**Background**

Our toy range sells small indoor aircraft to beginners. They get carried in pockets and school bags, where exposed propellers snag and break. We want an egg-shaped camera quadcopter that folds into its own body and is ready to fly seconds after leaving the pocket. We plan 100,000 a year.

**Goals**

- Folded, it fits a pocket: at most 55 mm across and 75 mm tall, with the propellers covered.
- Open, it is at most 140 mm across.
- One thumb press of at most 10 N opens it and switches it on. It folds by hand, one rotor at a time.
- It hovers for 4.5 minutes with the camera on, drawing 8.9 W from a single 3.7 V rechargeable cell.
- Full thrust is at least 1.3 times its weight.
- It sends live video to a phone over Wi-Fi.

**Constraints**

- Flying mass is at most 45 g.
- It lands upright at 0.5 m/s with the rotors turning, and no blade may touch the body.
- It is used indoors, in the dry.
- It charges from our existing 5 V USB lead, which ends in a two-way JST PH plug of 2 mm pitch.
- It flies with our existing 2.4 GHz hand transmitter.
- The cell must not be reachable without a tool. The toy must pass EN 71-1 and EN 62115.
- Factory cost, without transmitter and lead, is at most €11.

The choice of processes and suppliers is open.

**Design reasoning**

**What 8.9 W and a pocket allow**

4.5 minutes at 8.9 W is 0.67 Wh. A 200 mAh cell at 3.7 V is rated at 0.74 Wh, a tenth more. But at 2.4 A, 12 times its one-hour rate, it gives less. The camera and its radio take about 0.4 A, or 1.5 W, which leaves 7.4 W for four rotors.

Fixed rotors lose here. Four discs inside a 55 mm circle can be at most 22.8 mm across. Hover power rises as disc diameter falls, so against 36.8 mm discs they need 7.4 × 36.8 / 22.8 = 12 W. The rotors have to swing out.

**Arms cut from the skin**

Arms on upright pins could fold round the body, but motors and blades would then lie outside and need a separate cover. I cut four strips from the egg's own skin and hinge them at the shoulder. Open, each carries a motor underneath, shaft down. Folded, the motors point at the centre line, the blades stand upright inside and the strips close the body.

The egg is 50 mm across and 64 mm tall. The hinges sit 15.5 mm from the centre line and 53.5 mm up, and the rotors 27 mm further out. Neighbouring rotors are 42.5 × √2 = 60 mm apart, which leaves 23 mm between discs. A two-jointed arm could use more of the 140 mm, but it adds four hinges and nothing here needs the reach.

**Motors chosen by cost**

Brushless motors last longer, but each needs a three-phase controller. The €11 aim decides for 7 × 14 mm brushed coreless motors, each switched by one MOSFET. I estimate 15 g of thrust each at full throttle, so 60 g in all. At the 45 g limit that is still 1.33 times the weight.

Full throttle needs about 0.58 N·mm against the motor's rated 0.6. That is close for an estimate, so the torque must be measured, and the throttle capped if it is higher. Four motors at 1 A plus the camera draw 4.4 A, and the cell gives 0.2 Ah × 25 = 5 A. There is no gearing; the motor's own bushes carry the rotor. The polypropylene propellers, two of each hand, press onto the 0.8 mm shafts with 0.04 mm interference.

**A hinge that gives on landing**

A locked arm would pass every knock into the hinge, so a spring alone holds each arm open. It has twelve turns of 0.4 mm music wire and gives about 5.5 N·mm open and 10 N·mm folded. An arm with its motor weighs about 3.9 g. At 0.5 m/s it carries ½ × 0.0039 × 0.5² = 0.49 mJ. Its weight takes 1 N·mm off the spring, so it dips at most 0.49 / 4.5 = 0.11 rad, or 6°. The blades meet the shell at about 10°.

Full thrust adds 0.147 N × 27 mm = 4 N·mm toward open. A stop under the crown would turn that into a force prying the crown off. Instead two tails on the arm press outward on upright faces 4.5 mm below the pin, with about 2 N. The pin's ends push back against posts. Only the lift itself, 0.15 N an arm, can bear up on the crown.

**One button, four catches**

A single sliding catch ring would be simpler, but an arm clicking shut would push it aside and free the others. Each arm therefore has its own acetal rocker and coil spring. The button's flange lifts all four heels by 1.3 mm. Each barb holds its hook 0.55 mm deep and drops 0.5 mm clear. At full stroke the four springs press with about 0.9 N each and the switch with 0.3 N, so the thumb needs about 4 N plus friction.

The button sits 1 mm above the ground inside the landing ring, so a flat floor can't press it. A stainless rod of 1.5 mm carries the stroke up the centre line to a switch on the flight board. A switch in the lower half would need leads across the joint; the rod leaves none there.

**Three shells, two seams**

With a seam at pin height, the four hinge pins drop into open half-round seats and the crown traps them. A second seam, at 32 mm, passes through the lens hole, so the camera goes in with its barrel already in place.

At 100,000 a year the shells, arms, ring, button, latch cover and rod guide are injection moulded in ABS, with walls near 1 mm. The slots get side walls, which keep stowed blades off the cell and boards. Most faces have 0.55° of draft. Where the mould's halves shut on each other, I lean most edges by 3°. Slides form the snap windows, the tabs above their barbs, and the arm's sides and pin bores. The catches and propellers are moulded too. Springs are coiled and the rod is cut from wire and headed; pins and screws are bought.

**Boards, cell and leads**

The flight board lies level under the crown. The camera board stands behind the lens and plugs straight into the flight board. The cell, 7 × 12 × 32 mm, stands at the rear, and the camera partly balances it. It is taped to a leg of the rod guide, and that leg also props the flight board under the charging socket.

Each motor's two 0.7 mm leads run between ribs under the arm, pass the hinge in a slack loop and cross a sill to their plug. A notch in the sill, 4.2 mm wide, lets the plug slide under its socket after the board is in.

**Order of assembly and service**

1. Cement the ring into the lower shell. Add button, rod and catches, and screw the cover over them.
2. Fit motor, spring and pin to each arm. Lay the arms half folded in the middle shell and let them open onto their stops.
3. Put on the crown. Add flight board and rod guide from below; two screws clamp the whole stack.
4. Plug in motors, cell and camera board. Snap on the lower half and drive two screws. Press on the propellers last.

To change a motor, open the lower half, pull the propeller and the plug, and push the can down and out with a pin through the window above it. The arm stays on its pin.

**Check against the brief**

- Folded size: met, 50 mm across (limit 55) and 64 mm tall (limit 75), blades inside.
- Open size: met, about 126 mm over opposite arm tips (limit 140).
- Mass: met by estimate, 36 g (limit 45); to be weighed.
- Thrust: met by estimate, 60 / 36 = 1.7 times the weight (at least 1.3); to be tested.
- Hover time and power: 4.5 minutes at 8.9 W isn't shown, and there is no slack. The cell's discharge curve at 2.4 A must show 0.67 Wh, or the cell must grow; to be tested.
- One press: opening is met by calculation, with about 4 N plus friction (limit 10 N). Switching on isn't met yet. The same stroke presses the switch by 1 mm, but presses wake the craft and put it to sleep by turns, so it wakes on opening only if it was switched off before folding. Every press must start it awake, and the controller must put it to sleep by itself after two minutes disarmed, even if the transmitter is still on; neither is in the model yet. Camera and radio would take 1.5 W × 2 / 60 = 0.05 Wh meanwhile, which leaves a full cell at most 0.69 Wh for the 0.67 Wh flight.
- Folding one rotor at a time: met, since each arm has its own catch.
- Landing: blade clearance is met by calculation, 6° of dip against about 10°; to be tested. Staying upright on the 24 mm ring isn't shown: the tipping angle must be worked out from the centre of gravity, and the ring widened if it is too small.
- Video and transmitter link: provided for, to be tested.
- Charging lead: met, with a JST PH header behind an opening in the crown.
- Cell behind a tool: met, two screws hold the halves together.
- Dry indoor use: met; motors and boards are unsealed, which this use allows.
- EN 71-1 and EN 62115: to be tested. The blades turn unguarded; that hazard stays open until it is assessed, and may call for guards.
- Cost: not costed. Brushed motors, a fixed camera and a single button serve it, but parts, moulding and assembly must be priced against the €11.

Weak spots I accept:

- Blades must be turned in line with their slots before an arm folds.
- On a full cell a blocked motor could draw 4.2 V / 1.15 Ω = 3.7 A through a 2.5 A plug, so the controller senses the current and stops all four.
- All four motor sockets are alike. A swapped plug does no electrical harm, but only the leads' colours or the hover test can show it.
- The window above each motor keeps the plain 0.55° draft at its shut-off, which will wear sooner than the 3° ones.

design.py (build123d, millimetres) builds the pieces and their assembly, and ends with product, the parts list, where each made piece names the folder of its shop programs. Its other words: bodies: what moves as one, the first standing still; joins: how the copies of a body hold; joints: a tree, each at 0 in the pose drawn; after: joints that move first; flexible: thin and springy; stops: copies that meet at the end of a range; followers: pushed along until they touch; springs: their two ends; cables: drawn only; order: each copy with the way it comes from, and how far; show: about six seconds of the product at work; in_place: wound, tied or threaded where it sits; yearly: how many are made in a year; spec: the ratings, loads, sizes and flows of such a product; turn: leaves its place by turning; drives: what moves each axis; balances: it walks, flies, swims or balances. Part 1 of 2:

FILE: design.py
"""Folding egg quadcopter: four sprung arms cut from the egg's own skin, brushed rotors under them, a Wi-Fi camera in front."""
import math
from functools import cache

from build123d import *


# Pieces of an arm's station are drawn with x outward along the slot and y across it; the arm is drawn open.
STATIONS = (45, 135, 225, 315)  # rear right, rear left, front left, front right
DRAFT = 0.55
SLOPE = math.tan(math.radians(DRAFT))
SHUT_OFF = 3  # the lean of a window's edge, where one half of the mould shuts on the other
SHUT_SLOPE = math.tan(math.radians(SHUT_OFF))
LOW = (Align.CENTER, Align.CENTER, Align.MIN)

# Egg
EGG_R, EGG_H = 25, 64
EQUATOR = EGG_H / 2
WALL, PLATE = 0.9, 1
FLAT_Z = 2.4
FLOOR_Z = FLAT_Z + WALL
SLOT_HALF, SLOT_FOOT, SLOT_CORNER = 5.1, 5.6, 1.5
LINER = 0.82  # a slot's side wall at the seam; its draft thickens it from there
ROOT_R, FLOOR_R = 0.5, 2  # inside, where those walls meet skin and floor, and where the floor runs into the skin
PILLAR_R, PILLAR_D, PILLAR_Z = 9, 3.5, 11.2  # the walls of neighbouring slots meet in a pillar, so that no stowed blade gets behind them
LINER_LOW = ((16.3, EQUATOR), (15.3, 22.5), (13, 15.7), (8.6, PILLAR_Z))
LINER_HIGH = ((16.3, EQUATOR), (15.7, 38.5), (14.9, 42.4), (13, 44))
LINER_END, BAY_X, LINER_BEVEL = 6, 11.75, 0.4  # how far in the walls reach at the foot, and beside the cell
BACK_X, BACK_WALL, SILL_Z, DECK_X = 12.4, 0.95, 48.3, 10  # the wall behind a hinge, its top, and the deck's edge
JAMB_X = BACK_X - BACK_WALL - 0.1  # the side walls' ends at the sill; above it they lean inward
PLUG_WAY_W, PLUG_WAY_Z = 4.2, 47  # a notch in the sill lets the motor's plug slide under its socket once the flight board is in
LENS_HOLE, LENS_Z = 6.5, 32.4
AERIAL_Y, AERIAL_HOLE = -20.9, 1.2
WINDOW_X, WINDOW_Y, WINDOW_Z, WINDOW_W, WINDOW_H = 9.9, 20.4, 28.2, 4, 1.9
TAB_IN, TAB_OUT, TAB_BARB, TAB_PLAY = 23.25, 24.05, 0.35, 0.1  # a tab bends by 0.3, to 3% strain
WELL_X, WELL_D, WELL_SEAT, WELL_OVAL, WELL_CORE = 22.3, 3, 30.8, (19.5, 24.7), 12.5
DECK_OPENING, DECK_OPENING_Y = 11, -4  # for the aerial
BOARD_POSTS, BOARD_POST_D = ((-3.7, -15.5), (3.7, -15.5), (-4.3, 15.6), (4.3, 15.6)), 1.6  # they back the flight board where plugs are pushed and pulled
LIP_R, LIP_H, LIP_W = 16, 0.7, 8
PORT_W, PORT_D = 6.8, 5.4  # room for a JST PH plug

# Screws: thread-forming pan heads, 1.4 mm
SCREW_D, HEAD_D, HEAD_H, PILOT, CLEAR, BOSS_D = 1.4, 2.7, 1.16, 1.1, 1.6, 2.8
SHORT_SCREW, LONG_SCREW, TIP_ROOM = 5, 8, 0.6
STACK_SCREW_X, STACK_SEAT = 13.5, 48.7
DOWEL_D, DOWEL_L, DOWEL_PLAY = 3, 1.2, 0.2  # hollow dowels round the crown's screws locate flight board and rod guide

# Landing ring
RING_D, RING_W, RING_H = 24, 1.4, 1.8
POST_R = (RING_D - RING_W) / 2
POST_D, POST_W, POST_WEB, POST_TOP = 1.4, 2.6, 0.9, 6
POST_HOLE, POST_BOSS = 1.6, 3.4  # the pegs are cemented in

# Hinge and arm
HINGE_X, HINGE_Z, SWING = 15.5, 53.5, 90
DECK_Z = HINGE_Z - WALL
PIN_D, PIN_L, PIN_PLAY = 1.2, 14, 0.15  # ISO 2338 dowel
SEAT_W, SEAT_HALF, SEAT_POST = 2.8, 8, (13.6, 54.3)  # a post behind each end of the pin takes the stop's reaction
STOP_X, STOP_Y, STOP_Z, STOP_BLOCK = 15, 3.3, 49.5, (16.8, 46.5)  # the open arm's tails meet two blocks under the hinge
TAIL_END, TAIL_W = 48.5, 1.1  # the tails lie behind those blocks
ARM_HALF, RIM, RIM_DEPTH = 4.65, 1.05, 2.6
KNUCKLE, NOTCH, NOTCH_PLAY = (2.85, 2.15), (3.05, 2.35), 0.15  # radii about the hinge in the middle and at the sides: the arm's root, and its room in the crown
EYE_HALF, EYE_R, CHEEK_R, CHEEK_DROP, CHEEK_RISE = 3, 1.55, 2.15, 0.7, 60
CHANNEL, ARM_RIB, BRACE_DEPTH = 1.7, 1.1, 2  # ribs as thick as the skin, so that they fill
ROOT_RIB_X, TIE_X, BRACE_X = 20.3, 28.6, 56.5
TIP_X, TIP_Z, TIP_LEAN, TIP_CORNER, TIP_FLAT = 62.8, 51.8, 37, 1.4, 49.9
RAMP_X, RAMP_Z = (12, 13.7), 6.85  # the closed arm's end rests on two ramps, which lie 0.4 under the blade's sweep
HOOK_HALF, HOOK_BACK, HOOK_FACE, HOOK_LIP, HOOK_Z, LIP_Z = 2.3, 60.7, 62, 62.8, 47.6, 48.75
ROTOR_X, SOCKET_D, SOCKET_Z = 42.5, 8.95, 52.3
SOCKET_PLAY, SOCKET_GRIP, CRUSH_R = 0.02, 0.16, 0.4  # only four round ribs grip the can; the slit wall gives way by bending, to 0.4% strain
WIRE_WINDOW_X, WIRE_WINDOW_L, WIRE_WINDOW_Z = 39, 3, 59.5
SLIT, SLIT_LIP = 1, 0.85  # the slit lets the socket spring, and the leads in with their plug on
LEAD_D, LEAD_NIP = 0.7, 1.3  # two nibs in the channel hold the motor's leads

# Arm spring
COIL_WIRE, COIL_R, COIL_PITCH, COIL_TURNS, COIL_PRELOAD = 0.4, 1.15, 0.42, 12, 110
BODY_LEG_Z, ARM_LEG_X = 46.8, 18.4  # where its legs bear

# Motor, 7 x 14 coreless
MOTOR_D, MOTOR_L, MOTOR_Z, SHAFT_D, SHAFT_OUT, NOSE = 7, 14, 46.6, 0.8, 5, (2.2, 0.2)
CAN_WALL, CAP_L, TUBE_D, BUSH_D, BUSH_L, MAGNET_D, MAGNET_L, WINDING = 0.4, 1.4, 2.4, 1.8, 1.4, 4.8, 8.6, (5.1, 5.9)

# Propeller; a blade's rows: radius, leading edge ahead and its depth under the hub's face, trailing edge behind and its depth, thickness
HUB_D, HUB_H, HUB_GAP, HUB_GRIP = 3.3, 4.1, 0.4, 0.04
BLADE = ((0.9, 1.2, 0.35, 1.2, 2.3, 1.05), (3, 1.6, 0.35, 1.8, 2.3, 1), (6, 2.2, 0.4, 2.7, 2.45, 0.92), (10, 2.7, 0.6, 3.4, 2.5, 0.87), (14, 2.8, 0.85, 3.4, 2.35, 0.82), (17, 2.6, 1.1, 2.5, 2.05, 0.78), (18.3, 1.9, 1.3, 0.9, 1.8, 0.7))
BLADE_EDGE, CAMBER = 0.45, 0.05

# Button, rod and catches
BUTTON_D, BUTTON_Z, BUTTON_PLAY, FLANGE_D, FLANGE_H, STROKE = 8, 1, 0.3, 9.6, 0.9, 1.3
ROD_D, ROD_PLAY, ROD_HEAD, STEM_D, STEM_TOP = 1.5, 0.4, (2, 0.5), 3.5, 6
ROD_Z = BUTTON_Z + WALL
PIVOT_X, PIVOT_Z, PIVOT_D, PIVOT_HALF, CATCH_HALF, CATCH_PLAY = 7.8, 5.9, 1, 2.9, 1.6, 0.2
HEEL_X, HEEL_R, TAIL_X, TAIL_Z = 3.9, 0.7, 2.35, 6.1
BARB_X, BARB_Z = 10.95, 6.75  # the barb catches 0.55 deep, and the full stroke drops it 0.5 clear
CATCH_SPRING_X, CATCH_SPRING_D, CATCH_WIRE, CATCH_COILS, CATCH_FREE = 3.3, 2, 0.2, 7, 6
SPIGOT_GRIP, SPIGOT_H, FINDER = 0.04, 1, (1.4, 0.5, 1.8)  # a spring sticks on its catch's spigot, and a long cone in the cover finds its other end
COVER_Z, COVER_L, COVER_W, DRUM_D, ROOF_Z = 6.45, 18, 9, 10.9, PILLAR_Z
EAR_H, EAR_RIB = 2, 1.2  # the cover's ears are screwed onto two pillars
WAY_Z = 10.2  # the catches' ways run up past their springs, which bow outward as the catches rock
LUG_X, LUG_W = (3.8, 5.2), 1.8  # the button's stops, beside the screws
GUIDE_Z, GUIDE_W, CUP_D, FUNNEL = 46.3, 3.6, 4.9, (5, 6.4, 2.7)  # the funnel's mouth, outside and height

# Flight board
PCB, BOARD_Z, BOARD_R, BOARD_LOBE, BOARD_NOTCH_X, BOARD_NOTCH_HALF = 0.8, 50, 17.8, 10, 10.8, 6.4
SWITCH, SWITCH_STEM, SWITCH_TRAVEL, SWITCH_PUSH = (3.4, 3, 2.3), (1.2, 1.5, 0.5), 1.3, 1  # Alps SPVE; the plunger: across, proud, sunk
ROD_TOP = BOARD_Z - SWITCH[2] - SWITCH_STEM[1] + SWITCH_PUSH - STROKE
BARO, BARO_AT, BARO_FOAM = (2.5, 2, 0.95), (-2.2, 4.4), (3.5, 3.5, 1.2)  # open-cell foam, stuck to the deck and squeezed 30% on the sensor
AERIAL_AT, CAM_AERIAL_AT, AERIAL_PAD = (-2.2, -8.4), (6.3, 10.4), 0.5  # where the wire aerials are soldered, on the flight and the camera board
# Headers: ways, pitch, width, depth, height, pin row off the middle, pin, hole in the board
LINK_HEADER = (4, 1.27, 5.1, 2.5, 4.4, 0, 0.4, 0.7)  # socket strip, 1.27 pitch
CELL_HEADER = (2, 2, 5.2, 3, 5, 0, 0.8, 1.2)  # BT2.0
PORT_HEADER = (2, 2, 5.9, 4.5, 6, 0.55, 0.5, 0.75)  # JST B2B-PH-K
HEADER_WALL, HEADER_FLOOR, PLUG_GRIP, PLUG_TIGHT = 0.45, 1, 1.2, 0.02
PIN_OUT = PCB + 0.8  # all tails are cropped to this after soldering, which leaves 1 mm under the deck
LINK_PINS, LINK_BODY, LINK_HOLE = (0.5, 4), (2.1, 1), 0.65  # its right-angled pin strip: pins behind and before the body; the body's height and length
MOTOR_SOCKET, MOTOR_PLUG, MOTOR_PITCH, MOTOR_LEAD_H = (4.5, 4.2, 1.4), (3.4, 3.3, 1.3), 1.2, 0.85  # Molex Pico-EZmate 78171 and 78172
MOTOR_SOCKET_X, CELL_PLUG_Y, PORT_Y = 8.1, 10, 13.5

# Camera, its board and the cell
CAM_BOARD_W, CAM_BOARD_Y, CAM_BOARD_Z, TAIL_SOCKET_Z = 15.5, -17.4, (18, 45.3), 24.6
LINK_Y, LINK_Z = CAM_BOARD_Y + PCB + LINK_BODY[0] / 2, BOARD_Z - LINK_HEADER[4] - LINK_BODY[1] - LINK_PINS[0]  # the camera board plugs straight into the flight board
GROOVE_X, GROOVE_DEPTH, GROOVE_PLAY = 4.8, 2.5, 0.1
BARREL_D, LENS_D, LENS_Y, CAMERA_W, CAMERA_Y, SENSOR_D, SENSOR_T, CAMERA_TAPE = 6.3, 4.4, -24.8, 7, -22.6, 10, 0.6, (7, 7, 1)
CELL, CELL_HEAD, CELL_EDGE, CELL_Y, CELL_Z = (12, 7, 32), (4.5, 4), 2, 17.25, 14  # the whole pack; its thinner head, with the protection circuit, points down
CELL_TAPE, CELL_TAPE_Z, CELL_LEAD_D = (6, 16, 0.5), 32, 1.3
HATCH_HALF, HATCH_Y, HATCH_FOOT, HATCH_GAP = 3.5, (11.95, 13.45), 13.5, 0.1  # the rod guide's leg carries the cell and shuts its bay
CHANNEL_RIB, CHANNEL_Z, FORK_Z = (1.2, 1.5), (21, 39), 20  # two ribs on that leg nip the cell's leads, which leave by a fork

HINGE = Axis((HINGE_X, 0, HINGE_Z), (0, 1, 0))
ARM_AXIS_Z, ARM_MID_X = HINGE_Z - HINGE_X, HINGE_X + HINGE_Z - EQUATOR  # where the egg's centre lies for an open arm
SIDES = (1, -1)


def slot_half(z):
    return SLOT_HALF - SLOPE * abs(z - EQUATOR)


def arm_z(x, inset, y=0):
    """Height of the open arm's skin, or of a surface that far under it."""
    return ARM_AXIS_Z + math.sqrt((EGG_R - inset) ** 2 * (1 - ((x - ARM_MID_X) / (EQUATOR - inset)) ** 2) - y**2)


def outline(plane, *corners):
    with BuildSketch(plane) as sketch:
        with BuildLine():
            Polyline(*corners, close=True)
        make_face()
    return sketch.sketch


def pad(x0, x1, y0, y1, z0, z1, slopes=(SLOPE, SLOPE)):
    """A block that has these sizes at z0 and narrows toward z1, by the draft or by other slopes in x and y."""
    with BuildPart() as block:
        with BuildSketch(Plane.XY.offset(z0)):
            with Locations(((x0 + x1) / 2, (y0 + y1) / 2)):
                Rectangle(abs(x1 - x0), abs(y1 - y0))
        with BuildSketch(Plane.XY.offset(z1)):
            with Locations(((x0 + x1) / 2, (y0 + y1) / 2)):
                Rectangle(*(abs(size) - 2 * slope * abs(z1 - z0) for size, slope in zip((x1 - x0, y1 - y0), slopes)))
        loft(ruled=True)
    return block.part


def boss(x, y, d, tip, root):
    """A drafted round that is d across at its tip."""
    with BuildPart() as round_:
        with Locations(Plane((x, y, tip), z_dir=(0, 0, root - tip))):
            Cone(d / 2, d / 2 + SLOPE * abs(root - tip), abs(root - tip), align=LOW)
    return round_.part


def at_stations(shape):
    return [Rot(0, 0, angle) * shape for angle in STATIONS]


@cache
def egg(inset=0.0, z0=-1.0, z1=EGG_H + 1.0, start=STATIONS[0]):
    """The egg, or a body that far inside its skin, between two heights."""
    with BuildPart() as body:
        with BuildSketch(Plane.XZ.rotated((0, 0, start))):
            with Locations((0, EQUATOR)):
                Ellipse(EGG_R - inset, EQUATOR - inset)
            with Locations((0, z0)):
                Rectangle(2 * EGG_R, z1 - z0, align=Align.MIN, mode=Mode.INTERSECT)
        revolve(axis=Axis.Z)
    return body.part


@cache
def open_egg(inset=0.0):
    """The same body, swung out with an arm."""
    return egg(inset, 4, EGG_H - 4, 180).rotate(HINGE, -SWING)


def barrel(radii, half):
    """A barrel about the hinge."""
    with BuildPart() as body:
        with BuildSketch(Plane.XY.offset(HINGE_Z)):
            with BuildLine():
                ThreePointArc((HINGE_X + radii[1], -half), (HINGE_X + radii[0], 0), (HINGE_X + radii[1], half))
                Polyline((HINGE_X + radii[1], half), (HINGE_X, half), (HINGE_X, -half), (HINGE_X + radii[1], -half))
            make_face()
        revolve(axis=HINGE)
    return body.part


def pin_room():
    with BuildPart() as room:
        with Locations(HINGE.position):
            Cylinder((PIN_D + PIN_PLAY / 3) / 2, PIN_L + 2 * PIN_PLAY, rotation=(90, 0, 0))
    return room.part


def lens_room():
    with BuildPart() as room:
        with BuildSketch(Plane.XZ.offset(EGG_R - 2)):
            with Locations((0, LENS_Z)):
                Circle(LENS_HOLE / 2)
        extrude(amount=3)
    return room.part


def slot(end, x0):
    """An arm's slot from the seam to its foot or its top."""
    past = EQUATOR + math.copysign(1, EQUATOR - end)
    with BuildPart() as room:
        with BuildSketch(Plane.YZ.offset(x0)) as section:
            Polygon((-SLOT_HALF - SLOPE, past), (SLOT_HALF + SLOPE, past), (slot_half(end), end), (-slot_half(end), end), align=None)
            if end < EQUATOR:
                fillet(section.vertices().group_by(Axis.Y)[0], SLOT_CORNER)
        extrude(amount=EGG_R + 1 - x0)
    return room.part


def hinge_room():
    """The slot above the sill, where the arm's root and tails turn; it is drafted the other way."""
    low, top = slot_half(SILL_Z), HINGE_Z + 1
    high = low + SLOPE * (top - SILL_Z)
    with BuildPart() as room:
        extrude(outline(Plane.YZ.offset(DECK_X), (-low, SILL_Z), (low, SILL_Z), (high, top), (-high, top)), amount=EGG_R + 1 - DECK_X, dir=(1, 0, 0))
    return room.part


def jamb(z):
    """A point on the end of a side wall, above the sill."""
    return JAMB_X - SHUT_SLOPE * (z - SILL_Z), z


def plug_way():
    """The notch in the sill, beside the spring's leg; it widens upward for the mould's shut-off."""
    return pad(jamb(PLUG_WAY_Z)[0], BACK_X + 0.1, -PLUG_WAY_W / 2, PLUG_WAY_W / 2, PLUG_WAY_Z, SILL_Z + 1, (-SHUT_SLOPE, -SHUT_SLOPE))


def liners(edge, *ends, sides=SIDES):
    """A slot's side walls, from the seam to the last of the points (x, z) on their inner end. Their free inner edge is bevelled, to turn an outgoing blade into the slot."""
    (x0, z0), end = ends[0], ends[-1][1]
    back, lean = SLOT_HALF + LINER, SLOPE * abs(end - EQUATOR)
    with BuildSketch(Plane.XZ) as cut_back:
        with BuildLine():
            Spline(*edge)
            Polyline(edge[-1], (0, edge[-1][1]), (0, EQUATOR), edge[0])
        make_face()
    with BuildPart() as walls:
        extrude(outline(Plane.XZ, (x0 + SLOPE * abs(z0 - EQUATOR), EQUATOR), *ends, (EGG_R, end), (EGG_R, EQUATOR)), amount=2 * back, both=True)
        extrude(cut_back.sketch, amount=2 * back, both=True, mode=Mode.SUBTRACT)
        faces = [outline(Plane.YZ, (side * SLOT_HALF, EQUATOR), (side * back, EQUATOR), (side * (back + lean), end), (side * slot_half(end), end)) for side in sides]
        extrude(Sketch() + faces, amount=EGG_R + 1, dir=(1, 0, 0), mode=Mode.INTERSECT)
        for side in sides:
            extrude(Pos(-LINER_BEVEL, side * (SLOT_HALF + 2 * LINER_BEVEL)) * cut_back.sketch, amount=2, dir=(1, -side, 0), mode=Mode.SUBTRACT)
    return walls.part


def bay_walls(end):
    """The two walls beside the cell run further in."""
    edge = ((BAY_X, EQUATOR), (BAY_X - 2 * SLOPE * abs(end - EQUATOR), end))
    return [Rot(0, 0, angle) * liners(edge, (LINER_END, end), sides=[side]) for angle, side in zip(STATIONS, SIDES)]


def inside_skin(edge):
    """Whether an edge lies on the inner face of the skin or the floor."""
    x, y, z = edge @ 0.5
    return math.isclose(z, FLOOR_Z, abs_tol=0.001) or math.isclose(math.hypot(math.hypot(x, y) / (EGG_R - WALL), (z - EQUATOR) / (EQUATOR - WALL)), 1, abs_tol=0.001)


def wall_roots(shell):
    """The inside corners where the backs of the slots' walls meet the skin."""
    return shell.edges().filter_by(lambda edge: abs((edge @ 1 - edge @ 0).Z) > EQUATOR / 2).filter_by(inside_skin)


def wall_feet(shell):
    """The inside corners where the slots' walls and their pillars stand on the floor."""
    def at_wall(edge):
        x, y, _ = edge @ 0.5
        return slot_half(0) < abs(abs(x) - abs(y)) / math.sqrt(2) < SLOT_HALF + LINER / 2 and math.hypot(x, y) < RAMP_X[0]

    return shell.edges().filter_by(at_wall).filter_by(inside_skin)


def pillar(tip, root):
    """A round on the x axis, flush with the slots on both its sides."""
    with BuildPart() as post:
        add(boss(PILLAR_R, 0, PILLAR_D, tip, root))
        add(at_stations(slot(0, 0)), mode=Mode.SUBTRACT)
    return post.part


def side_pair(section, y0, y1):
    """A section in the slot's middle plane, drawn out on both sides from y0 to y1."""
    with BuildPart() as pair:
        for side in SIDES:
            extrude(Pos(0, side * y0) * section, amount=y1 - y0, dir=(0, side, 0))
    return pair.part


def window_room(side):
    """The two snap windows of the front or the rear panel."""
    with BuildPart() as room:
        with BuildSketch(Plane.XZ.offset(-side * WINDOW_Y)):
            with Locations((-WINDOW_X, WINDOW_Z), (WINDOW_X, WINDOW_Z)):
                Rectangle(WINDOW_W, WINDOW_H)
        extrude(amount=-side * 5)
    return room.part


def tab_channels():
    """The tabs' ways inside the lower shell, from the seam down to the windows."""
    with BuildPart() as room:
        with BuildSketch(Plane.XY.offset(WINDOW_Z + WINDOW_H / 2)):
            with GridLocations(2 * WINDOW_X, 2 * (WINDOW_Y + 2), 2, 2):
                Rectangle(WINDOW_W, 4)
            Circle(TAB_OUT + TAB_PLAY / 2, mode=Mode.INTERSECT)
        extrude(amount=EQUATOR - WINDOW_Z)
    return room.part


def well_ovals():
    """The screw wells' mouths in the side panels."""
    low, high = WELL_OVAL
    with BuildPart() as room:
        with BuildSketch(Plane.YZ.offset(WELL_X)):
            with Locations((0, low)):
                Ellipse(WELL_D / 2 + SLOPE * (WELL_SEAT - low) - 0.03, high - low)
                Trapezoid(WELL_D + 0.35, 9, 90 - DRAFT, align=(Align.CENTER, Align.MAX))
        extrude(amount=WELL_D)
    return [room.part, Rot(0, 0, 180) * room.part]


def ring_places():
    return [(POST_R * math.cos(k * math.pi / 2), POST_R * math.sin(k * math.pi / 2)) for k in range(4)]


def make_lower_shell():
    seat_y, slope = CATCH_HALF + CATCH_PLAY, math.tan(math.radians(TIP_LEAN))
    tip = (TIP_Z - ARM_AXIS_Z, HINGE_X + HINGE_Z - TIP_X)  # a point of the closed arm's end
    ramp = outline(Plane.XZ, (RAMP_X[0] - 0.05, FLAT_Z), (RAMP_X[1], FLAT_Z), (RAMP_X[1], tip[1] + slope * (tip[0] - RAMP_X[1])), (tip[0] - (RAMP_Z - tip[1]) / slope, RAMP_Z), (RAMP_X[0], RAMP_Z))
    pillars = [(PILLAR_R * x / POST_R, PILLAR_R * y / POST_R) for x, y in ring_places()]
    board_y, groove_z, groove = CAM_BOARD_Y + PCB / 2, CAM_BOARD_Z[0] + GROOVE_DEPTH, (PCB + GROOVE_PLAY) / 2
    with BuildPart() as walls:
        add(at_stations(liners(LINER_LOW, (LINER_END, FLAT_Z))))
        add(bay_walls(PILLAR_Z + 1))
        add([Rot(0, 0, angle - STATIONS[0]) * pillar(PILLAR_Z, FLAT_Z) for angle in STATIONS])
        add(egg(WALL / 2, FLAT_Z + WALL / 2), mode=Mode.INTERSECT)
        fillet(walls.edges().filter_by(lambda edge: edge.length > PILLAR_Z / 2 and math.hypot(*tuple(edge @ 0.5)[:2]) < PILLAR_R - PILLAR_D / 2 + 0.1), ROOT_R)  # the pillars' noses
    with BuildPart() as hollow:
        add(egg(WALL, FLOOR_Z, start=90))
        fillet(hollow.faces().sort_by(Axis.Z)[0].edges(), FLOOR_R)
    with BuildPart() as station:
        for side in SIDES:
            add(pad(PIVOT_X - 1.5, PIVOT_X + 1.75, side * seat_y, side * (PIVOT_HALF + 0.1), FLAT_Z, COVER_Z - 0.1))  # the catch's bearing
        with BuildSketch(Plane.XZ):
            with Locations((PIVOT_X, PIVOT_Z + 1 - CATCH_PLAY / 4)):
                SlotCenterToCenter(2, PIVOT_D + CATCH_PLAY, rotation=90)
            with Locations((PIVOT_X, PIVOT_Z + 0.2)):
                Trapezoid(PIVOT_D + 0.8, 0.6, 50, rotation=180)  # lead-in
        extrude(amount=PIVOT_HALF + 0.3, both=True, mode=Mode.SUBTRACT)
    with BuildPart() as stops:  # the closed arms rest on them
        add(at_stations(side_pair(ramp, HOOK_HALF + 0.4, SLOT_HALF + 0.2)))
        add(boss(0, 0, 2 * RAMP_X[1] + 0.3, RAMP_Z, FLAT_Z), mode=Mode.INTERSECT)
        add(egg(0.1, FLAT_Z + WALL / 2), mode=Mode.INTERSECT)
    with BuildPart() as inside:
        add(at_stations(station.part))
        add([boss(x, y, POST_BOSS, POST_TOP + WALL, FLAT_Z) for x, y in ring_places()])
        add(pad(-HATCH_HALF - 1.45, HATCH_HALF + 1.45, HATCH_Y[0] + 0.2, HATCH_Y[1] - 0.2, FLAT_Z, HATCH_FOOT - HATCH_GAP))  # the rod guide's leg stands on this wall when the charging plug is pushed in
        add(pad(-0.5, 0.5, HATCH_Y[1] - 0.7, EGG_R, FLAT_Z, HATCH_FOOT - HATCH_GAP))  # a rib under the cell
        for side in SIDES:
            add(boss(side * WELL_X, 0, WELL_D + 2 * WALL, EQUATOR, 10))
            add(pad(side * (GROOVE_X - 0.56), side * (GROOVE_X + 0.56), -EGG_R, CAM_BOARD_Y + PCB + 1.3, 8, groove_z))
        with BuildSketch(Plane.YZ):  # the camera board's grooves, with a lead-in
            with Locations((board_y, CAM_BOARD_Z[0] - GROOVE_PLAY)):
                Rectangle(2 * groove, GROOVE_DEPTH, align=(Align.CENTER, Align.MIN))
            with Locations((board_y, groove_z - 0.3)):
                Trapezoid(2 * groove + 1.2, 1, 55, rotation=180)
        extrude(amount=GROOVE_X + 0.7, both=True, mode=Mode.SUBTRACT)
        add(egg(WALL / 2, FLAT_Z + WALL / 2), mode=Mode.INTERSECT)
    with BuildPart() as shell:
        add(egg(0, FLAT_Z, EQUATOR))
        add(hollow.part, mode=Mode.SUBTRACT)
        add(at_stations(slot(SLOT_FOOT, LINER_END)), mode=Mode.SUBTRACT)
        add([walls.part, stops.part])
        fillet(wall_feet(shell), ROOT_R)
        fillet(wall_roots(shell), ROOT_R)
        add(inside.part)
        add([lens_room(), window_room(1), window_room(-1), tab_channels()], mode=Mode.SUBTRACT)
        add([boss(side * WELL_X, 0, WELL_D, WELL_SEAT, 10) for side in SIDES] + well_ovals(), mode=Mode.SUBTRACT)
        with Locations((-WELL_X, 0, WELL_SEAT), (WELL_X, 0, WELL_SEAT)):
            Cylinder(CLEAR / 2, 4, mode=Mode.SUBTRACT)
        with Locations(*[(x, y, PILLAR_Z + EAR_H - LONG_SCREW - TIP_ROOM) for x, y in pillars]):  # two take screws, two are only cored
            Cylinder(PILOT / 2, LONG_SCREW, align=LOW, mode=Mode.SUBTRACT)
        with Locations(*ring_places()):
            Cylinder(POST_HOLE / 2, POST_TOP, align=LOW, mode=Mode.SUBTRACT)
        Cylinder((BUTTON_D + BUTTON_PLAY) / 2, FLOOR_Z + 1, align=LOW, mode=Mode.SUBTRACT)
    return shell.part


BARB_TOP = WINDOW_Z + WINDOW_H / 2 - TAB_PLAY / 2
BARB_CREST = BARB_TOP - 0.5


def snap_tabs():
    """Four tabs that hang inside the lower shell, each with a barb that fills its window. The barbs' sloping backs let the halves part again."""
    low, half, root = WINDOW_Z - WINDOW_H / 2 + TAB_PLAY, WINDOW_W / 2 - TAB_PLAY, EQUATOR + 9
    with BuildPart() as tabs:
        section = outline(Plane.XZ, (TAB_IN, low), (TAB_OUT - 0.05, low), (TAB_OUT + TAB_BARB, low + 0.8), (TAB_OUT + TAB_BARB, BARB_CREST), (TAB_OUT, BARB_TOP), (TAB_OUT, EQUATOR), (TAB_OUT + 0.35, EQUATOR + 0.5), (TAB_IN + 0.2, root), (TAB_IN - SLOPE * (root - low), root))
        revolve(section, axis=Axis.Z)
        lean = SLOPE * (root - WINDOW_Z)
        strips = [pad(x - half - lean, x + half + lean, -2 * EGG_R, 2 * EGG_R, root, low - 1) for x in (-WINDOW_X, WINDOW_X)]
        add(strips[0] + strips[1], mode=Mode.INTERSECT)
        clear = SLOT_HALF + LINER + 0.5  # a bent tab keeps off the slot's wall
        add(at_stations(pad(BACK_X, EGG_R + 1, -clear, clear, low - 1, root + 1)), mode=Mode.SUBTRACT)
    return tabs.part


def port_room(z0, z1):
    """The way to the charging socket, through deck and crown."""
    with BuildPart() as room:
        with BuildSketch(Plane.XY.offset(z0)):
            with Locations((0, PORT_Y)):
                RectangleRounded(PORT_W, PORT_D, 0.8)
        extrude(amount=z1 - z0)
    return room.part


def stop_blocks():
    """The two blocks under a hinge. The open arm's tails meet their upright faces, so that nothing lifts the pin or the crown."""
    nose, foot = STOP_BLOCK
    with BuildSketch(Plane.XZ) as section:
        add(outline(Plane.XY, (BACK_X - 0.3, foot), (nose, foot), (nose, SILL_Z), (STOP_X + 0.7, STOP_Z), (STOP_X, STOP_Z), (STOP_X, SILL_Z), (BACK_X - 0.3, SILL_Z)))
        fillet(section.vertices().group_by(Axis.Y)[0].sort_by(Axis.X)[-1], 0.8)
    return side_pair(section.sketch, STOP_Y, SLOT_HALF + 0.3)


def make_middle_shell():
    back, top = SEAT_POST
    face = HINGE_X - PIN_D / 2 - PIN_PLAY / 5
    post = outline(Plane.XZ, (back, DECK_Z + 0.3), (face, DECK_Z + 0.3), (face, top - 0.4), (face - 0.3, top), (back, top))
    with BuildPart() as walls:
        add(at_stations(liners(LINER_HIGH, jamb(SILL_Z), jamb(HINGE_Z))))
        add(bay_walls(LINER_HIGH[-1][1]))
        add(egg(WALL / 2, 0, HINGE_Z), mode=Mode.INTERSECT)
    with BuildPart() as station:
        add(pad(BACK_X - BACK_WALL, BACK_X + 0.02, -SLOT_HALF - 0.3, SLOT_HALF + 0.3, SILL_Z, LINER_HIGH[-1][1]))  # the motor's leads pass over this wall
        for side in SIDES:
            add(pad(HINGE_X - SEAT_W / 2, EGG_R, side * (SLOT_HALF + 0.2), side * SEAT_HALF, HINGE_Z, DECK_Z - WALL))
    with BuildPart() as inside:
        add(at_stations(station.part))
        for side in SIDES:
            add(boss(side * WELL_X, 0, BOSS_D, EQUATOR, 48))
            add(pad(side * WELL_X, side * (EGG_R + 1), -BOSS_D / 2 - 0.12, BOSS_D / 2 + 0.12, 48, EQUATOR))
            add(boss(side * STACK_SCREW_X, 0, DOWEL_D + 1.2, BOARD_Z + PCB, HINGE_Z))
            with Locations((side * STACK_SCREW_X, 0, BOARD_Z + PCB - DOWEL_L)):
                Cylinder(DOWEL_D / 2, DOWEL_L, align=LOW)
        chamfer(inside.edges().filter_by(GeomType.CIRCLE).filter_by_position(Axis.Z, BOARD_Z - PCB, BOARD_Z), 0.25)
        add([boss(x, y, BOARD_POST_D, BOARD_Z + PCB + 0.1, HINGE_Z) for x, y in BOARD_POSTS])
        add(egg(WALL / 2, 0, HINGE_Z), mode=Mode.INTERSECT)
    with BuildPart() as cores:  # the shell screws' holes run on under the skin, so that their bosses don't sink it
        with Locations((-WELL_X, 0, WELL_SEAT), (WELL_X, 0, WELL_SEAT)):
            Cylinder(PILOT / 2, WELL_CORE, align=LOW)
        add(egg(WALL), mode=Mode.INTERSECT)
    with BuildPart() as lip:
        revolve(outline(Plane.XZ, (LIP_R, DECK_Z + 0.4), (LIP_R + 1.25, DECK_Z + 0.4), (LIP_R + 1.25, HINGE_Z), (LIP_R + 0.7, HINGE_Z + LIP_H), (LIP_R, HINGE_Z + LIP_H)), axis=Axis.Z)
        with BuildSketch():
            Rectangle(2 * EGG_R, LIP_W)
            Rectangle(LIP_W, EGG_R, align=(Align.CENTER, Align.MAX))
        extrude(amount=EGG_H, mode=Mode.INTERSECT)
    with BuildPart() as shell:
        add(egg(0, EQUATOR, HINGE_Z))
        add(egg(WALL, 0, DECK_Z), mode=Mode.SUBTRACT)
        add(at_stations(slot(HINGE_Z + 1, BACK_X)), mode=Mode.SUBTRACT)
        add(walls.part)
        fillet(wall_roots(shell), ROOT_R)
        add([inside.part, snap_tabs(), lip.part])
        add(at_stations(hinge_room()), mode=Mode.SUBTRACT)
        add(at_stations(plug_way()), mode=Mode.SUBTRACT)
        add(at_stations(stop_blocks()) + at_stations(side_pair(post, SLOT_HALF, PIN_L / 2)))
        add([lens_room(), port_room(DECK_Z - 0.1, HINGE_Z + 1), cores.part, *at_stations(pin_room())], mode=Mode.SUBTRACT)
        with Locations((0, DECK_OPENING_Y, HINGE_Z)):
            Cylinder(DECK_OPENING / 2, 3, mode=Mode.SUBTRACT)
        with Locations((0, AERIAL_Y, 49)):
            Cylinder(AERIAL_HOLE / 2, 10, mode=Mode.SUBTRACT)
        with Locations((-STACK_SCREW_X, 0, HINGE_Z), (STACK_SCREW_X, 0, HINGE_Z)):
            Cylinder(CLEAR / 2, LONG_SCREW + 1, mode=Mode.SUBTRACT)
    return shell.part


NOTCH_HALF = slot_half(SILL_Z) + SLOPE * (HINGE_Z - SILL_Z)


@cache
def crown_notch():
    """Room for an arm's root; the open arm's back stays just clear of it."""
    with BuildPart() as room:
        add(open_egg(-NOTCH_PLAY))
        with Locations((HINGE_X + 1, 0, HINGE_Z + 2)):
            Box(8, 2 * NOTCH_HALF, 6, mode=Mode.INTERSECT)
        add(barrel(NOTCH, NOTCH_HALF))
    return room.part


def make_crown():
    with BuildPart() as inside:
        for side in SIDES:
            add(at_stations(pad(HINGE_X - 0.45, HINGE_X + 4, side * (NOTCH_HALF + 0.1), side * (SEAT_HALF - 0.4), EGG_H - 7, HINGE_Z)))  # holds a pin's end down
            add(boss(side * STACK_SCREW_X, 0, BOSS_D, HINGE_Z, EGG_H))
        add(egg(WALL / 2, HINGE_Z), mode=Mode.INTERSECT)
    with BuildPart() as crown:
        add(egg(0, HINGE_Z))
        add(egg(PLATE, EQUATOR), mode=Mode.SUBTRACT)
        add(at_stations(crown_notch()), mode=Mode.SUBTRACT)
        add(inside.part)
        add([port_room(HINGE_Z + 0.5, EGG_H), *at_stations(pin_room())], mode=Mode.SUBTRACT)
        with Locations((-STACK_SCREW_X, 0, STACK_SEAT), (STACK_SCREW_X, 0, STACK_SEAT)):
            Cylinder(PILOT / 2, LONG_SCREW + TIP_ROOM, align=LOW, mode=Mode.SUBTRACT)
    return crown.part


def make_landing_ring():
    with BuildPart() as webs:
        with PolarLocations(POST_R, 4):
            with Locations((0, 0, RING_H / 2)):
                Box(POST_WEB, POST_W, POST_TOP - RING_H, align=LOW)
        add(egg(), mode=Mode.SUBTRACT)
    with BuildPart() as ring:
        with BuildSketch(Plane.XZ):
            with Locations((POST_R, RING_H / 2)):
                RectangleRounded(RING_W + 0.1, RING_H, 0.4)
        revolve(axis=Axis.Z)
        with Locations(*[(x, y, RING_H / 2) for x, y in ring_places()]):
            Cylinder(POST_D / 2, POST_TOP - 0.2 - RING_H / 2, align=LOW)
        chamfer(ring.edges().group_by(Axis.Z)[-1], 0.3)
        add(webs.part)
    return ring.part


def tip_waste():
    """What lies beyond the arm's square end and its round corners."""
    lean = math.radians(TIP_LEAN)
    with BuildPart() as waste:
        with BuildSketch(Plane((TIP_X, 0, TIP_Z), x_dir=(math.cos(lean), 0, -math.sin(lean)), z_dir=(math.sin(lean), 0, math.cos(lean)))):
            with Locations((-TIP_CORNER - 0.5, 0)):
                Rectangle(12, 4 * ARM_HALF, align=(Align.MIN, Align.CENTER))
            RectangleRounded(10, 2 * ARM_HALF + 0.1, TIP_CORNER, align=(Align.MAX, Align.CENTER), mode=Mode.SUBTRACT)
        extrude(amount=6, both=True)
    return waste.part


def hook_notch():
    """The notch over the hook's lip. Its sides lean for the mould's shut-off"""
    half = HOOK_HALF - 0.03
    return pad(HOOK_FACE, HOOK_FACE + 8, -half, half, LIP_Z, LIP_Z + 8, (-SLOPE, -SHUT_SLOPE))


def wire_window():
    """The opening above the motor: it lets the leads out of the socket, and a pin push the motor out."""
    with BuildPart() as room:
        with BuildSketch(Plane.XY.offset(WIRE_WINDOW_Z)):
            with Locations((WIRE_WINDOW_X, 0)):
                RectangleRounded(WIRE_WINDOW_L, CHANNEL - 0.1, 0.4)
        extrude(amount=5, taper=-DRAFT)
    return room.part


def motor_bore():
    """Drafted between four straight ribs, and slit from its mouth up to the window."""
    with BuildPart() as room:
        add(boss(ROTOR_X, 0, MOTOR_D + SOCKET_PLAY, MOTOR_Z + MOTOR_L, MOTOR_Z))
        with Locations((ROTOR_X, 0, MOTOR_Z)):
            with PolarLocations((MOTOR_D - SOCKET_GRIP) / 2 + CRUSH_R, 4, 45):
                Cylinder(CRUSH_R, MOTOR_L, align=LOW, mode=Mode.SUBTRACT)
        add(pad(ROTOR_X - SOCKET_D / 2 - 0.8, ROTOR_X, -SLIT / 2 - 0.08, SLIT / 2 + 0.08, SOCKET_Z - 0.5, WIRE_WINDOW_Z))
    return room.part


def arm_rib(a, b):
    """A rib under the arm between two points of its plan."""
    length, angle = math.dist(a, b), math.degrees(math.atan2(b[1] - a[1], b[0] - a[0]))
    return Pos(*a) * Rot(0, 0, angle) * pad(0, length, -ARM_RIB / 2 - 0.04, ARM_RIB / 2 + 0.04, EGG_H - 1, HOOK_Z + 3)

def make_arm():
    rim_y, rib_y, socket_x = ARM_HALF - RIM / 2, (CHANNEL + ARM_RIB) / 2, ROTOR_X - SOCKET_D / 2
    rise, heel = math.radians(CHEEK_RISE), (ROOT_RIB_X + 2.5, arm_z(ROOT_RIB_X + 2.5, RIM_DEPTH) + 0.1)
    nose, foot = (HINGE_X - CHEEK_R, HINGE_Z - CHEEK_DROP), (HINGE_X + CHEEK_R * math.sin(rise), HINGE_Z - CHEEK_DROP - CHEEK_R * math.cos(rise))
    with BuildPart() as ribs:
        for side in SIDES:
            add(arm_rib((ROOT_RIB_X, side * rib_y), (socket_x + 0.8, side * rib_y)))
            add(arm_rib((ROOT_RIB_X, side * (CHANNEL / 2 + 0.15)), (ROOT_RIB_X, side * rim_y)))
        add(arm_rib((BRACE_X - 0.2, 0), (HOOK_BACK + 0.5, 0)))
        add([pad(TIE_X + 1.2, TIE_X + 2.6, side * (LEAD_NIP / 2 - 0.03), side * rib_y, EGG_H - 1, HOOK_Z + 3) for side in SIDES])
        add(open_egg(RIM_DEPTH - 0.1), mode=Mode.SUBTRACT)
    with BuildPart() as braces:
        for side in SIDES:
            add(arm_rib((ROOT_RIB_X + 1, side * (rim_y - 0.15)), (TIE_X, side * rib_y)))
            add(arm_rib((TIE_X + 1, side * rib_y), (socket_x - 1, side * (rim_y - 0.15))))
            add(arm_rib((ROTOR_X + 3.4, side * 2.4), (BRACE_X, -side * (rim_y - 0.15))))
        add(open_egg(BRACE_DEPTH), mode=Mode.SUBTRACT)
    with BuildPart() as tie:
        add(arm_rib((TIE_X, -rib_y), (TIE_X, rib_y)))
        add(open_egg(WALL + 0.5), mode=Mode.SUBTRACT)
    with BuildPart() as inside:
        add([ribs.part, braces.part, tie.part, boss(ROTOR_X, 0, SOCKET_D, SOCKET_Z, EGG_H)])
        add(pad(socket_x - 0.45, socket_x + 0.7, -SLIT / 2 - SLIT_LIP - 0.1, SLIT / 2 + SLIT_LIP + 0.1, EGG_H - 1, SOCKET_Z))
        add([pad(HINGE_X - EYE_R, HINGE_X + EYE_R, side * EYE_HALF, side * rim_y, HINGE_Z + 4, HINGE_Z - EYE_R) for side in SIDES])
        add(open_egg(WALL / 2), mode=Mode.INTERSECT)
    with BuildPart() as tails:
        section = outline(Plane.XZ, nose, (STOP_X - TAIL_W, TAIL_END), (STOP_X, TAIL_END), (STOP_X, STOP_Z + 0.2), (HINGE_X + 0.6, STOP_Z + 1.5), (HINGE_X + 1.4, HINGE_Z + 4), (nose[0] + 0.8, HINGE_Z + 4))
        extrude(section, amount=ARM_HALF, both=True)
        add(open_egg(WALL / 2) + Pos(HINGE_X, 0, nose[1]) * Box(8, 4 * ARM_HALF, 8, align=(Align.CENTER, Align.CENTER, Align.MAX)), mode=Mode.INTERSECT)
        add(pad(DECK_X, ROOT_RIB_X, -EYE_HALF - SLOPE * (HINGE_Z + 5 - TAIL_END), EYE_HALF + SLOPE * (HINGE_Z + 5 - TAIL_END), TAIL_END - 1, HINGE_Z + 4), mode=Mode.SUBTRACT)
    with BuildPart() as root_waste:
        extrude(outline(Plane.XZ, (HINGE_X, HINGE_Z), (HINGE_X - 8, HINGE_Z + 9), (0, HINGE_Z + 9), (0, 0), (nose[0] - 0.1, 0), (nose[0] - 0.1, HINGE_Z - 0.3)), amount=2 * ARM_HALF, both=True)
        add(barrel(KNUCKLE, ARM_HALF + 0.2), mode=Mode.SUBTRACT)
    with BuildPart() as under:
        add(open_egg(RIM_DEPTH))
        with Locations((HINGE_X - 2, 0, HINGE_Z - 3)):
            Box(4, 4 * ARM_HALF, 6)
        with BuildSketch(Plane.XZ):  # the cheeks run from the rims round the pin
            with BuildLine():
                RadiusArc(foot, nose, CHEEK_R)
                TangentArc(foot, heel, tangent=(math.cos(rise), math.sin(rise)))
                Polyline(heel, (heel[0], EGG_H), (nose[0], EGG_H), nose)
            make_face()
        extrude(amount=2 * ARM_HALF, both=True, mode=Mode.SUBTRACT)
    with BuildPart() as pocket:
        add(pad(5, HOOK_BACK + 0.08, -ARM_HALF + RIM - 0.1, ARM_HALF - RIM + 0.1, HOOK_Z - 3, EGG_H))
        add(open_egg(PLATE), mode=Mode.INTERSECT)
    with BuildPart() as hook:
        section = outline(Plane.XZ, (HOOK_BACK, HOOK_Z + 0.4), (HOOK_BACK + 0.4, HOOK_Z), (HOOK_FACE - 0.1, HOOK_Z), (HOOK_LIP, LIP_Z - 0.3), (HOOK_LIP, LIP_Z + 4), (HOOK_BACK - 0.05, LIP_Z + 4))
        extrude(section, amount=HOOK_HALF, both=True)
        add(pad(ROTOR_X, 2 * ROTOR_X, -HOOK_HALF, HOOK_HALF, LIP_Z + 5, HOOK_Z - 1), mode=Mode.INTERSECT)
    with BuildPart() as arm:
        add(open_egg())
        with Locations((EGG_R + 15, 0, TIP_FLAT)):
            Box(EGG_H, 2 * ARM_HALF, EGG_R, align=LOW, mode=Mode.INTERSECT)
        add([under.part], mode=Mode.SUBTRACT)
        add([pocket.part], mode=Mode.SUBTRACT)
        add([root_waste.part, tip_waste()], mode=Mode.SUBTRACT)
        add(inside.part)
        add([hook.part, tails.part])
        add([hook_notch(), wire_window(), motor_bore()], mode=Mode.SUBTRACT)
        with Locations((ROTOR_X, 0, MOTOR_Z)):
            Cylinder(MOTOR_D / 2 - 0.8, MOTOR_L + 0.7, align=LOW, mode=Mode.SUBTRACT)
        with Locations((ROTOR_X, 0, SOCKET_Z)):
            Cone(MOTOR_D / 2 + 0.25, MOTOR_D / 2 - 0.15, 0.4, align=LOW, mode=Mode.SUBTRACT)
        with Locations(HINGE.position):
            Cylinder((PIN_D + PIN_PLAY) / 2, PIN_L, rotation=(90, 0, 0), mode=Mode.SUBTRACT)
            Cylinder(COIL_R + COIL_WIRE / 2 + 0.05, 2 * EYE_HALF - 0.1, rotation=(90, 0, 0), mode=Mode.SUBTRACT)  # room for the spring
    return arm.part


def blade_line(row, lift=0.0, land=0.0):
    """Leading edge, crest and trailing edge of a blade's camber line, or of a line above or below it."""
    _, lead, high, trail, low, _ = row
    return (lead, land - high), ((lead - trail) / 2, CAMBER * (lead + trail) + lift - (high + low) / 2), (-trail, land - low)


@cache
def make_propeller_ccw():
    """Turns anticlockwise seen from above; its origin is the hub's upper face."""
    with BuildPart() as blade:
        for row in BLADE:
            upper, lower = (blade_line(row, side * row[5] / 2, side * BLADE_EDGE / 2) for side in SIDES)
            with BuildSketch(Plane.YZ.offset(row[0])):
                with BuildLine():
                    Spline(*upper)
                    Line(upper[2], lower[2])
                    Spline(*lower[::-1])
                    Line(lower[0], upper[0])
                make_face()
        loft()
    with BuildPart() as propeller:
        with Locations((0, 0, -HUB_H)):
            Cylinder(HUB_D / 2, HUB_H, align=LOW)
        fillet(propeller.edges().group_by(Axis.Z)[0], 1.15)
        add([blade.part, Rot(0, 0, 180) * blade.part])
        Cylinder((SHAFT_D - HUB_GRIP) / 2, 3 * HUB_H, mode=Mode.SUBTRACT)
        Cone(0, SHAFT_D / 2 + 0.25, 0.65, align=(Align.CENTER, Align.CENTER, Align.MAX), mode=Mode.SUBTRACT)
    return propeller.part


def make_propeller_cw():
    with BuildPart() as propeller:
        add(mirror(make_propeller_ccw(), about=Plane.XZ, mode=Mode.PRIVATE))
    return propeller.part


def coil_leg(tip, way):
    """Where a leg to that tip leaves the coil (degrees about the pin), and its length."""
    x, z = tip[0] - HINGE_X, tip[1] - HINGE_Z
    return math.degrees(math.atan2(z, x) + way * math.acos(COIL_R / math.hypot(x, z))), math.sqrt(x * x + z * z - COIL_R**2)


BODY_LEG = (BACK_X + COIL_WIRE / 2 + 0.04, BODY_LEG_Z)
ARM_LEG = (ARM_LEG_X, arm_z(ARM_LEG_X, PLATE + COIL_WIRE / 2, EYE_HALF - COIL_WIRE / 2))
COIL_START, BODY_LEG_L = coil_leg(BODY_LEG, -1)
COIL_END, ARM_LEG_L = coil_leg(ARM_LEG, 1)
COIL_ANGLE = 360 * COIL_TURNS + (COIL_START - COIL_END) % 360
COIL_L = COIL_PITCH * COIL_ANGLE / 360


def make_arm_spring():
    """About the pin's axis; folding the arm winds it tighter."""
    start = math.radians(COIL_START)
    with BuildLine() as path:
        coil = Helix(COIL_PITCH, COIL_L, COIL_R)
        Line(coil @ 0 - (coil % 0) * BODY_LEG_L, coil @ 0)
        Line(coil @ 1, coil @ 1 + (coil % 1) * ARM_LEG_L)
    way = Plane((0, -COIL_L / 2, 0), x_dir=(math.cos(start), 0, math.sin(start)), z_dir=(0, 1, 0)) * Wire(path.edges())
    with BuildPart() as spring:
        with BuildSketch(Plane(way @ 0, z_dir=way % 0)):
            Circle(COIL_WIRE / 2)
        sweep(path=way)
    return spring.part


def make_button():
    """Moulded over the push rod's lower end."""
    with BuildPart() as button:
        with Locations((0, 0, BUTTON_Z)):
            Cylinder(BUTTON_D / 2, FLOOR_Z - BUTTON_Z, align=LOW)
        fillet(button.edges().group_by(Axis.Z)[0], 0.4)
        with Locations((0, 0, FLOOR_Z)):
            Cylinder(FLANGE_D / 2, FLANGE_H, align=LOW)
        with Locations((0, 0, ROD_Z)):
            Cylinder(BUTTON_D / 2 - WALL, FLOOR_Z + FLANGE_H, align=LOW, mode=Mode.SUBTRACT)
        add(boss(0, 0, STEM_D, STEM_TOP, ROD_Z))
        with Locations((0, 0, ROD_Z)):
            add(make_push_rod(), mode=Mode.SUBTRACT)
    return button.part


def make_push_rod():
    with BuildPart() as rod:
        Cylinder(ROD_D / 2, ROD_TOP - ROD_Z, align=LOW)
        chamfer(rod.edges().group_by(Axis.Z)[-1], 0.3)
        Cylinder(ROD_HEAD[0] / 2, ROD_HEAD[1], align=LOW)  # the head anchors it in the button
    return rod.part


def make_catch():
    """A rocker: the button lifts its heel, and its barb drops from the arm's hook. The origin is the pivot."""
    heel_z, neck_z = FLOOR_Z + FLANGE_H + HEEL_R, HINGE_X + HINGE_Z - HOOK_LIP - 0.15
    with BuildPart() as catch:
        with BuildSketch(Plane.XZ):
            with Locations((-PIVOT_X, -PIVOT_Z)):
                Polygon((TAIL_X, TAIL_Z - 1.1), (BARB_X - 0.7, TAIL_Z - 1.1), (BARB_X + 0.05, BARB_Z - 1.35), (BARB_X + 0.7, BARB_Z - 0.45), (BARB_X + 0.25, BARB_Z), (BARB_X, BARB_Z), (BARB_X, neck_z), (PIVOT_X, neck_z), (PIVOT_X, TAIL_Z), (TAIL_X, TAIL_Z), align=None)
                with Locations((HEEL_X, heel_z)):
                    Circle(HEEL_R)
            Circle(PIVOT_D / 2 + 0.2)
        extrude(amount=CATCH_HALF, both=True)
        Cylinder(PIVOT_D / 2, 2 * PIVOT_HALF, rotation=(90, 0, 0))
        with Locations((CATCH_SPRING_X - PIVOT_X, 0, TAIL_Z - PIVOT_Z)):
            Cylinder((CATCH_SPRING_D - 2 * CATCH_WIRE + SPIGOT_GRIP) / 2, SPIGOT_H, align=LOW)
        chamfer(catch.edges().group_by(Axis.Z)[-1], 0.4)
    return catch.part


def make_catch_spring():
    with BuildPart() as spring:
        with BuildSketch():
            Circle(CATCH_SPRING_D / 2)
            Circle(CATCH_SPRING_D / 2 - CATCH_WIRE, mode=Mode.SUBTRACT)
        extrude(amount=ROOF_Z - TAIL_Z)
    return spring.part


def catch_ways():
    return at_stations(pad(3.5, COVER_L, -CATCH_HALF - 0.3, CATCH_HALF + 0.3, COVER_Z - 1, WAY_Z))


def ear_relief():
    """Under an ear its rib stands clear of the pillar, and leans for the mould's shut-off."""
    return pad(PILLAR_R - PILLAR_D / 2 - 0.35, PILLAR_R, -EAR_RIB / 2, EAR_RIB / 2, PILLAR_Z, COVER_Z - 1, (-SHUT_SLOPE, -SHUT_SLOPE))


def make_latch_cover():
    """Holds the catches' pivots down, seats their springs, guides the rod and stops the button. Its cross drops between the slots' walls."""
    ear_top = PILLAR_Z + EAR_H
    with BuildPart() as cover:
        with BuildSketch(Plane.XY.offset(COVER_Z)):
            for angle in STATIONS[:2]:
                RectangleRounded(COVER_L, COVER_W, 0.6, rotation=angle)
        extrude(amount=PLATE)
        add(boss(0, 0, DRUM_D, ROOF_Z + PLATE, COVER_Z))
        for turn in (Rot(0, 0, 0), Rot(0, 0, 180)):
            add(turn * pad(LUG_X[0], PILLAR_R - PILLAR_D / 2 - 0.25, -EAR_RIB / 2, EAR_RIB / 2, COVER_Z, ear_top))
            add(turn * pad(LUG_X[1], PILLAR_R, -EAR_RIB / 2 + 0.06, EAR_RIB / 2 - 0.06, PILLAR_Z, ear_top))
            add(turn * pillar(ear_top, PILLAR_Z))
            add(turn * ear_relief(), mode=Mode.SUBTRACT)
        add(boss(0, 0, DRUM_D - 2 * WALL, ROOF_Z, COVER_Z - 1), mode=Mode.SUBTRACT)
        add(catch_ways(), mode=Mode.SUBTRACT)
        add([pad(side * LUG_X[0], side * LUG_X[1], -LUG_W / 2, LUG_W / 2, ROOF_Z, FLOOR_Z + FLANGE_H + STROKE) for side in SIDES])
        add(boss(0, 0, ROD_D + ROD_PLAY + 2 * WALL, STEM_TOP + STROKE + 0.4, ROOF_Z))
        with Locations((0, 0, ROOF_Z - FINDER[2])):
            with PolarLocations(CATCH_SPRING_X, 4, STATIONS[0]):
                Cone(FINDER[1] / 2, FINDER[0] / 2, FINDER[2], align=LOW)
        Cylinder((ROD_D + ROD_PLAY) / 2, 3 * ROOF_Z, mode=Mode.SUBTRACT)
        with Locations((-PILLAR_R, 0), (PILLAR_R, 0)):
            Cylinder(CLEAR / 2, 3 * ROOF_Z, mode=Mode.SUBTRACT)
    return cover.part


def socket_window():
    """The rod guide's opening round the cell's socket, down to the ribs for its leads; its three free sides lean for the mould's shut-off."""
    half, low, top = CELL_LEAD_D + CHANNEL_RIB[0], CHANNEL_Z[1], BOARD_Z + 1
    front = CELL_PLUG_Y - CELL_HEADER[3] / 2 - 0.2 + SHUT_SLOPE * (GUIDE_Z - low)
    with BuildPart() as room:
        add(pad(-half, half, front, HATCH_Y[1], low, top, (-SHUT_SLOPE, -SHUT_SLOPE)))
        add(pad(-HATCH_HALF, HATCH_HALF, 0, HATCH_Y[0] + 0.2, top, low), mode=Mode.INTERSECT)
    return room.part


def make_rod_guide():
    """A bridge under the flight board: it clamps the board and leads the rod to the switch. Its leg props the board under the charging socket, and carries the cell."""
    top, nip, mouth = GUIDE_Z + PLATE, CELL_LEAD_D - 0.05, GUIDE_Z - FUNNEL[2]
    collar, front = CELL_HEADER[2] / 2 + 1.25, CELL_PLUG_Y - CELL_HEADER[3] / 2 - 1.25
    with BuildPart() as guide:
        with BuildSketch(Plane.XY.offset(GUIDE_Z)):
            Rectangle(2 * STACK_SCREW_X, GUIDE_W)
            Circle(FUNNEL[1] / 2 + 0.1)
            with BuildLine() as side:
                Polyline((0, 0), (GUIDE_W / 2, 0), (GUIDE_W / 2, front - 1.5), (collar, front + 0.5), (collar, HATCH_Y[0] - 0.2), (HATCH_HALF, HATCH_Y[0] + 0.2), (HATCH_HALF, CELL_Y - 1.5), (0, CELL_Y - 1.5))
                mirror(side.line, about=Plane.YZ)
            make_face()  # its end lies over the cell
        extrude(amount=PLATE)
        add([pad(-HATCH_HALF, HATCH_HALF, *HATCH_Y, GUIDE_Z, HATCH_FOOT), pad(-HATCH_HALF, HATCH_HALF, HATCH_Y[0], HATCH_Y[0] + PLATE + 0.15, GUIDE_Z, BOARD_Z)])
        add([pad(side * nip, side * (nip + CHANNEL_RIB[0]), HATCH_Y[0] - CHANNEL_RIB[1], HATCH_Y[0] + 0.5, CHANNEL_Z[1], CHANNEL_Z[0]) for side in SIDES])
        add([socket_window(), pad(-nip - 0.25, nip + 0.25, HATCH_Y[0] - 1, HATCH_Y[1] + 1, HATCH_FOOT - 1, FORK_Z)], mode=Mode.SUBTRACT)
        add(boss(0, 0, FUNNEL[1], mouth, GUIDE_Z))
        add([boss(side * STACK_SCREW_X, 0, CUP_D, BOARD_Z, GUIDE_Z) for side in SIDES])
        add([boss(side * STACK_SCREW_X, 0, WELL_D, STACK_SEAT, GUIDE_Z - 1) for side in SIDES], mode=Mode.SUBTRACT)
        with Locations((-STACK_SCREW_X, 0, BOARD_Z), (STACK_SCREW_X, 0, BOARD_Z)):
            Cylinder(CLEAR / 2, LONG_SCREW, mode=Mode.SUBTRACT)
            Cylinder((DOWEL_D + DOWEL_PLAY) / 2, 2 * (DOWEL_L - PCB) + DOWEL_PLAY, mode=Mode.SUBTRACT)
        with Locations((0, 0, mouth)):
            Cylinder((ROD_D + ROD_PLAY) / 2, top - mouth, align=LOW, mode=Mode.SUBTRACT)
            Cone(FUNNEL[0] / 2, (ROD_D + ROD_PLAY) / 2, 1.5, align=LOW, mode=Mode.SUBTRACT)
    return guide.part


def pin_row(header):
    return [((k - (header[0] - 1) / 2) * header[1], header[5]) for k in range(header[0])]


def socket(header):
    """A shrouded header with a key slot, its mouth toward +z."""
    _, _, width, depth, height, _, pin, _ = header
    with BuildPart() as body:
        Box(width, depth, height, align=LOW)
        with Locations((0, 0, HEADER_FLOOR)):
            Box(width - 2 * HEADER_WALL, depth - 2 * HEADER_WALL, height, align=LOW, mode=Mode.SUBTRACT)
        with Locations((0, -depth / 2, HEADER_FLOOR + 1)):
            Box(1.2, 2 * HEADER_WALL + 0.2, height, align=LOW, mode=Mode.SUBTRACT)
        with Locations(*[(x, y, -PIN_OUT) for x, y in pin_row(header)]):
            Box(pin, pin, PIN_OUT + height - 0.8, align=LOW)
    return body.part


def plug(header):
    """The crimp housing for that header, as it sits in it."""
    _, _, width, depth, height, _, pin, _ = header
    with BuildPart() as body:
        with Locations((0, 0, HEADER_FLOOR)):
            Box(width - 2 * HEADER_WALL + PLUG_TIGHT, depth - 2 * HEADER_WALL + PLUG_TIGHT, height - HEADER_FLOOR, align=LOW)
        with Locations((0, 0, height)):
            Box(width, depth - 2 * HEADER_WALL + PLUG_TIGHT, PLUG_GRIP, align=LOW)
        with Locations((0, -depth / 2 + HEADER_WALL, HEADER_FLOOR + 1.2)):
            Box(1, 2 * HEADER_WALL - 0.2, height - HEADER_FLOOR - 1.2, align=LOW)
        with Locations(*pin_row(header)):
            Box(pin, pin, height - 0.6, align=LOW, mode=Mode.SUBTRACT)
    return body.part


def make_motor_socket():
    """A flat tray on surface pads. Its plug is pressed in from +z, and the leads leave toward +x."""
    with BuildPart() as body:
        Box(*MOTOR_SOCKET, align=LOW)
        with Locations((0, 0, MOTOR_SOCKET[2] - MOTOR_PLUG[2] + 0.2)):
            Box(*MOTOR_PLUG, align=LOW, mode=Mode.SUBTRACT)
        with Locations((MOTOR_SOCKET[0] / 2, 0, MOTOR_LEAD_H - LEAD_D / 2 - 0.05)):
            Box(2, MOTOR_PITCH + LEAD_D + 0.2, MOTOR_SOCKET[2], align=LOW, mode=Mode.SUBTRACT)
    return body.part


def make_motor_plug():
    with BuildPart() as body:
        with Locations((0, 0, MOTOR_SOCKET[2] - MOTOR_PLUG[2] + 0.2)):
            Box(MOTOR_PLUG[0] + PLUG_TIGHT, MOTOR_PLUG[1] + PLUG_TIGHT, MOTOR_PLUG[2], align=LOW)
        with Locations((MOTOR_PLUG[0] / 2, 0, MOTOR_LEAD_H - LEAD_D / 2)):
            Box(MOTOR_SOCKET[0] - MOTOR_PLUG[0], MOTOR_PITCH + LEAD_D + 0.1, LEAD_D + 0.2, align=LOW)  # the leads' exit keys it
    return body.part


def make_link_socket():
    _, _, width, depth, height, _, pin, _ = LINK_HEADER
    with BuildPart() as body:
        Box(width, depth, height, align=LOW)
        with Locations(*[(x, y, -PIN_OUT) for x, y in pin_row(LINK_HEADER)]):
            Box(pin, pin, PIN_OUT, align=LOW)
        with Locations(*[(x, y, height - LINK_PINS[1] - 0.1) for x, y in pin_row(LINK_HEADER)]):
            Box(pin - PLUG_TIGHT, pin - PLUG_TIGHT, height, align=LOW, mode=Mode.SUBTRACT)
    return body.part
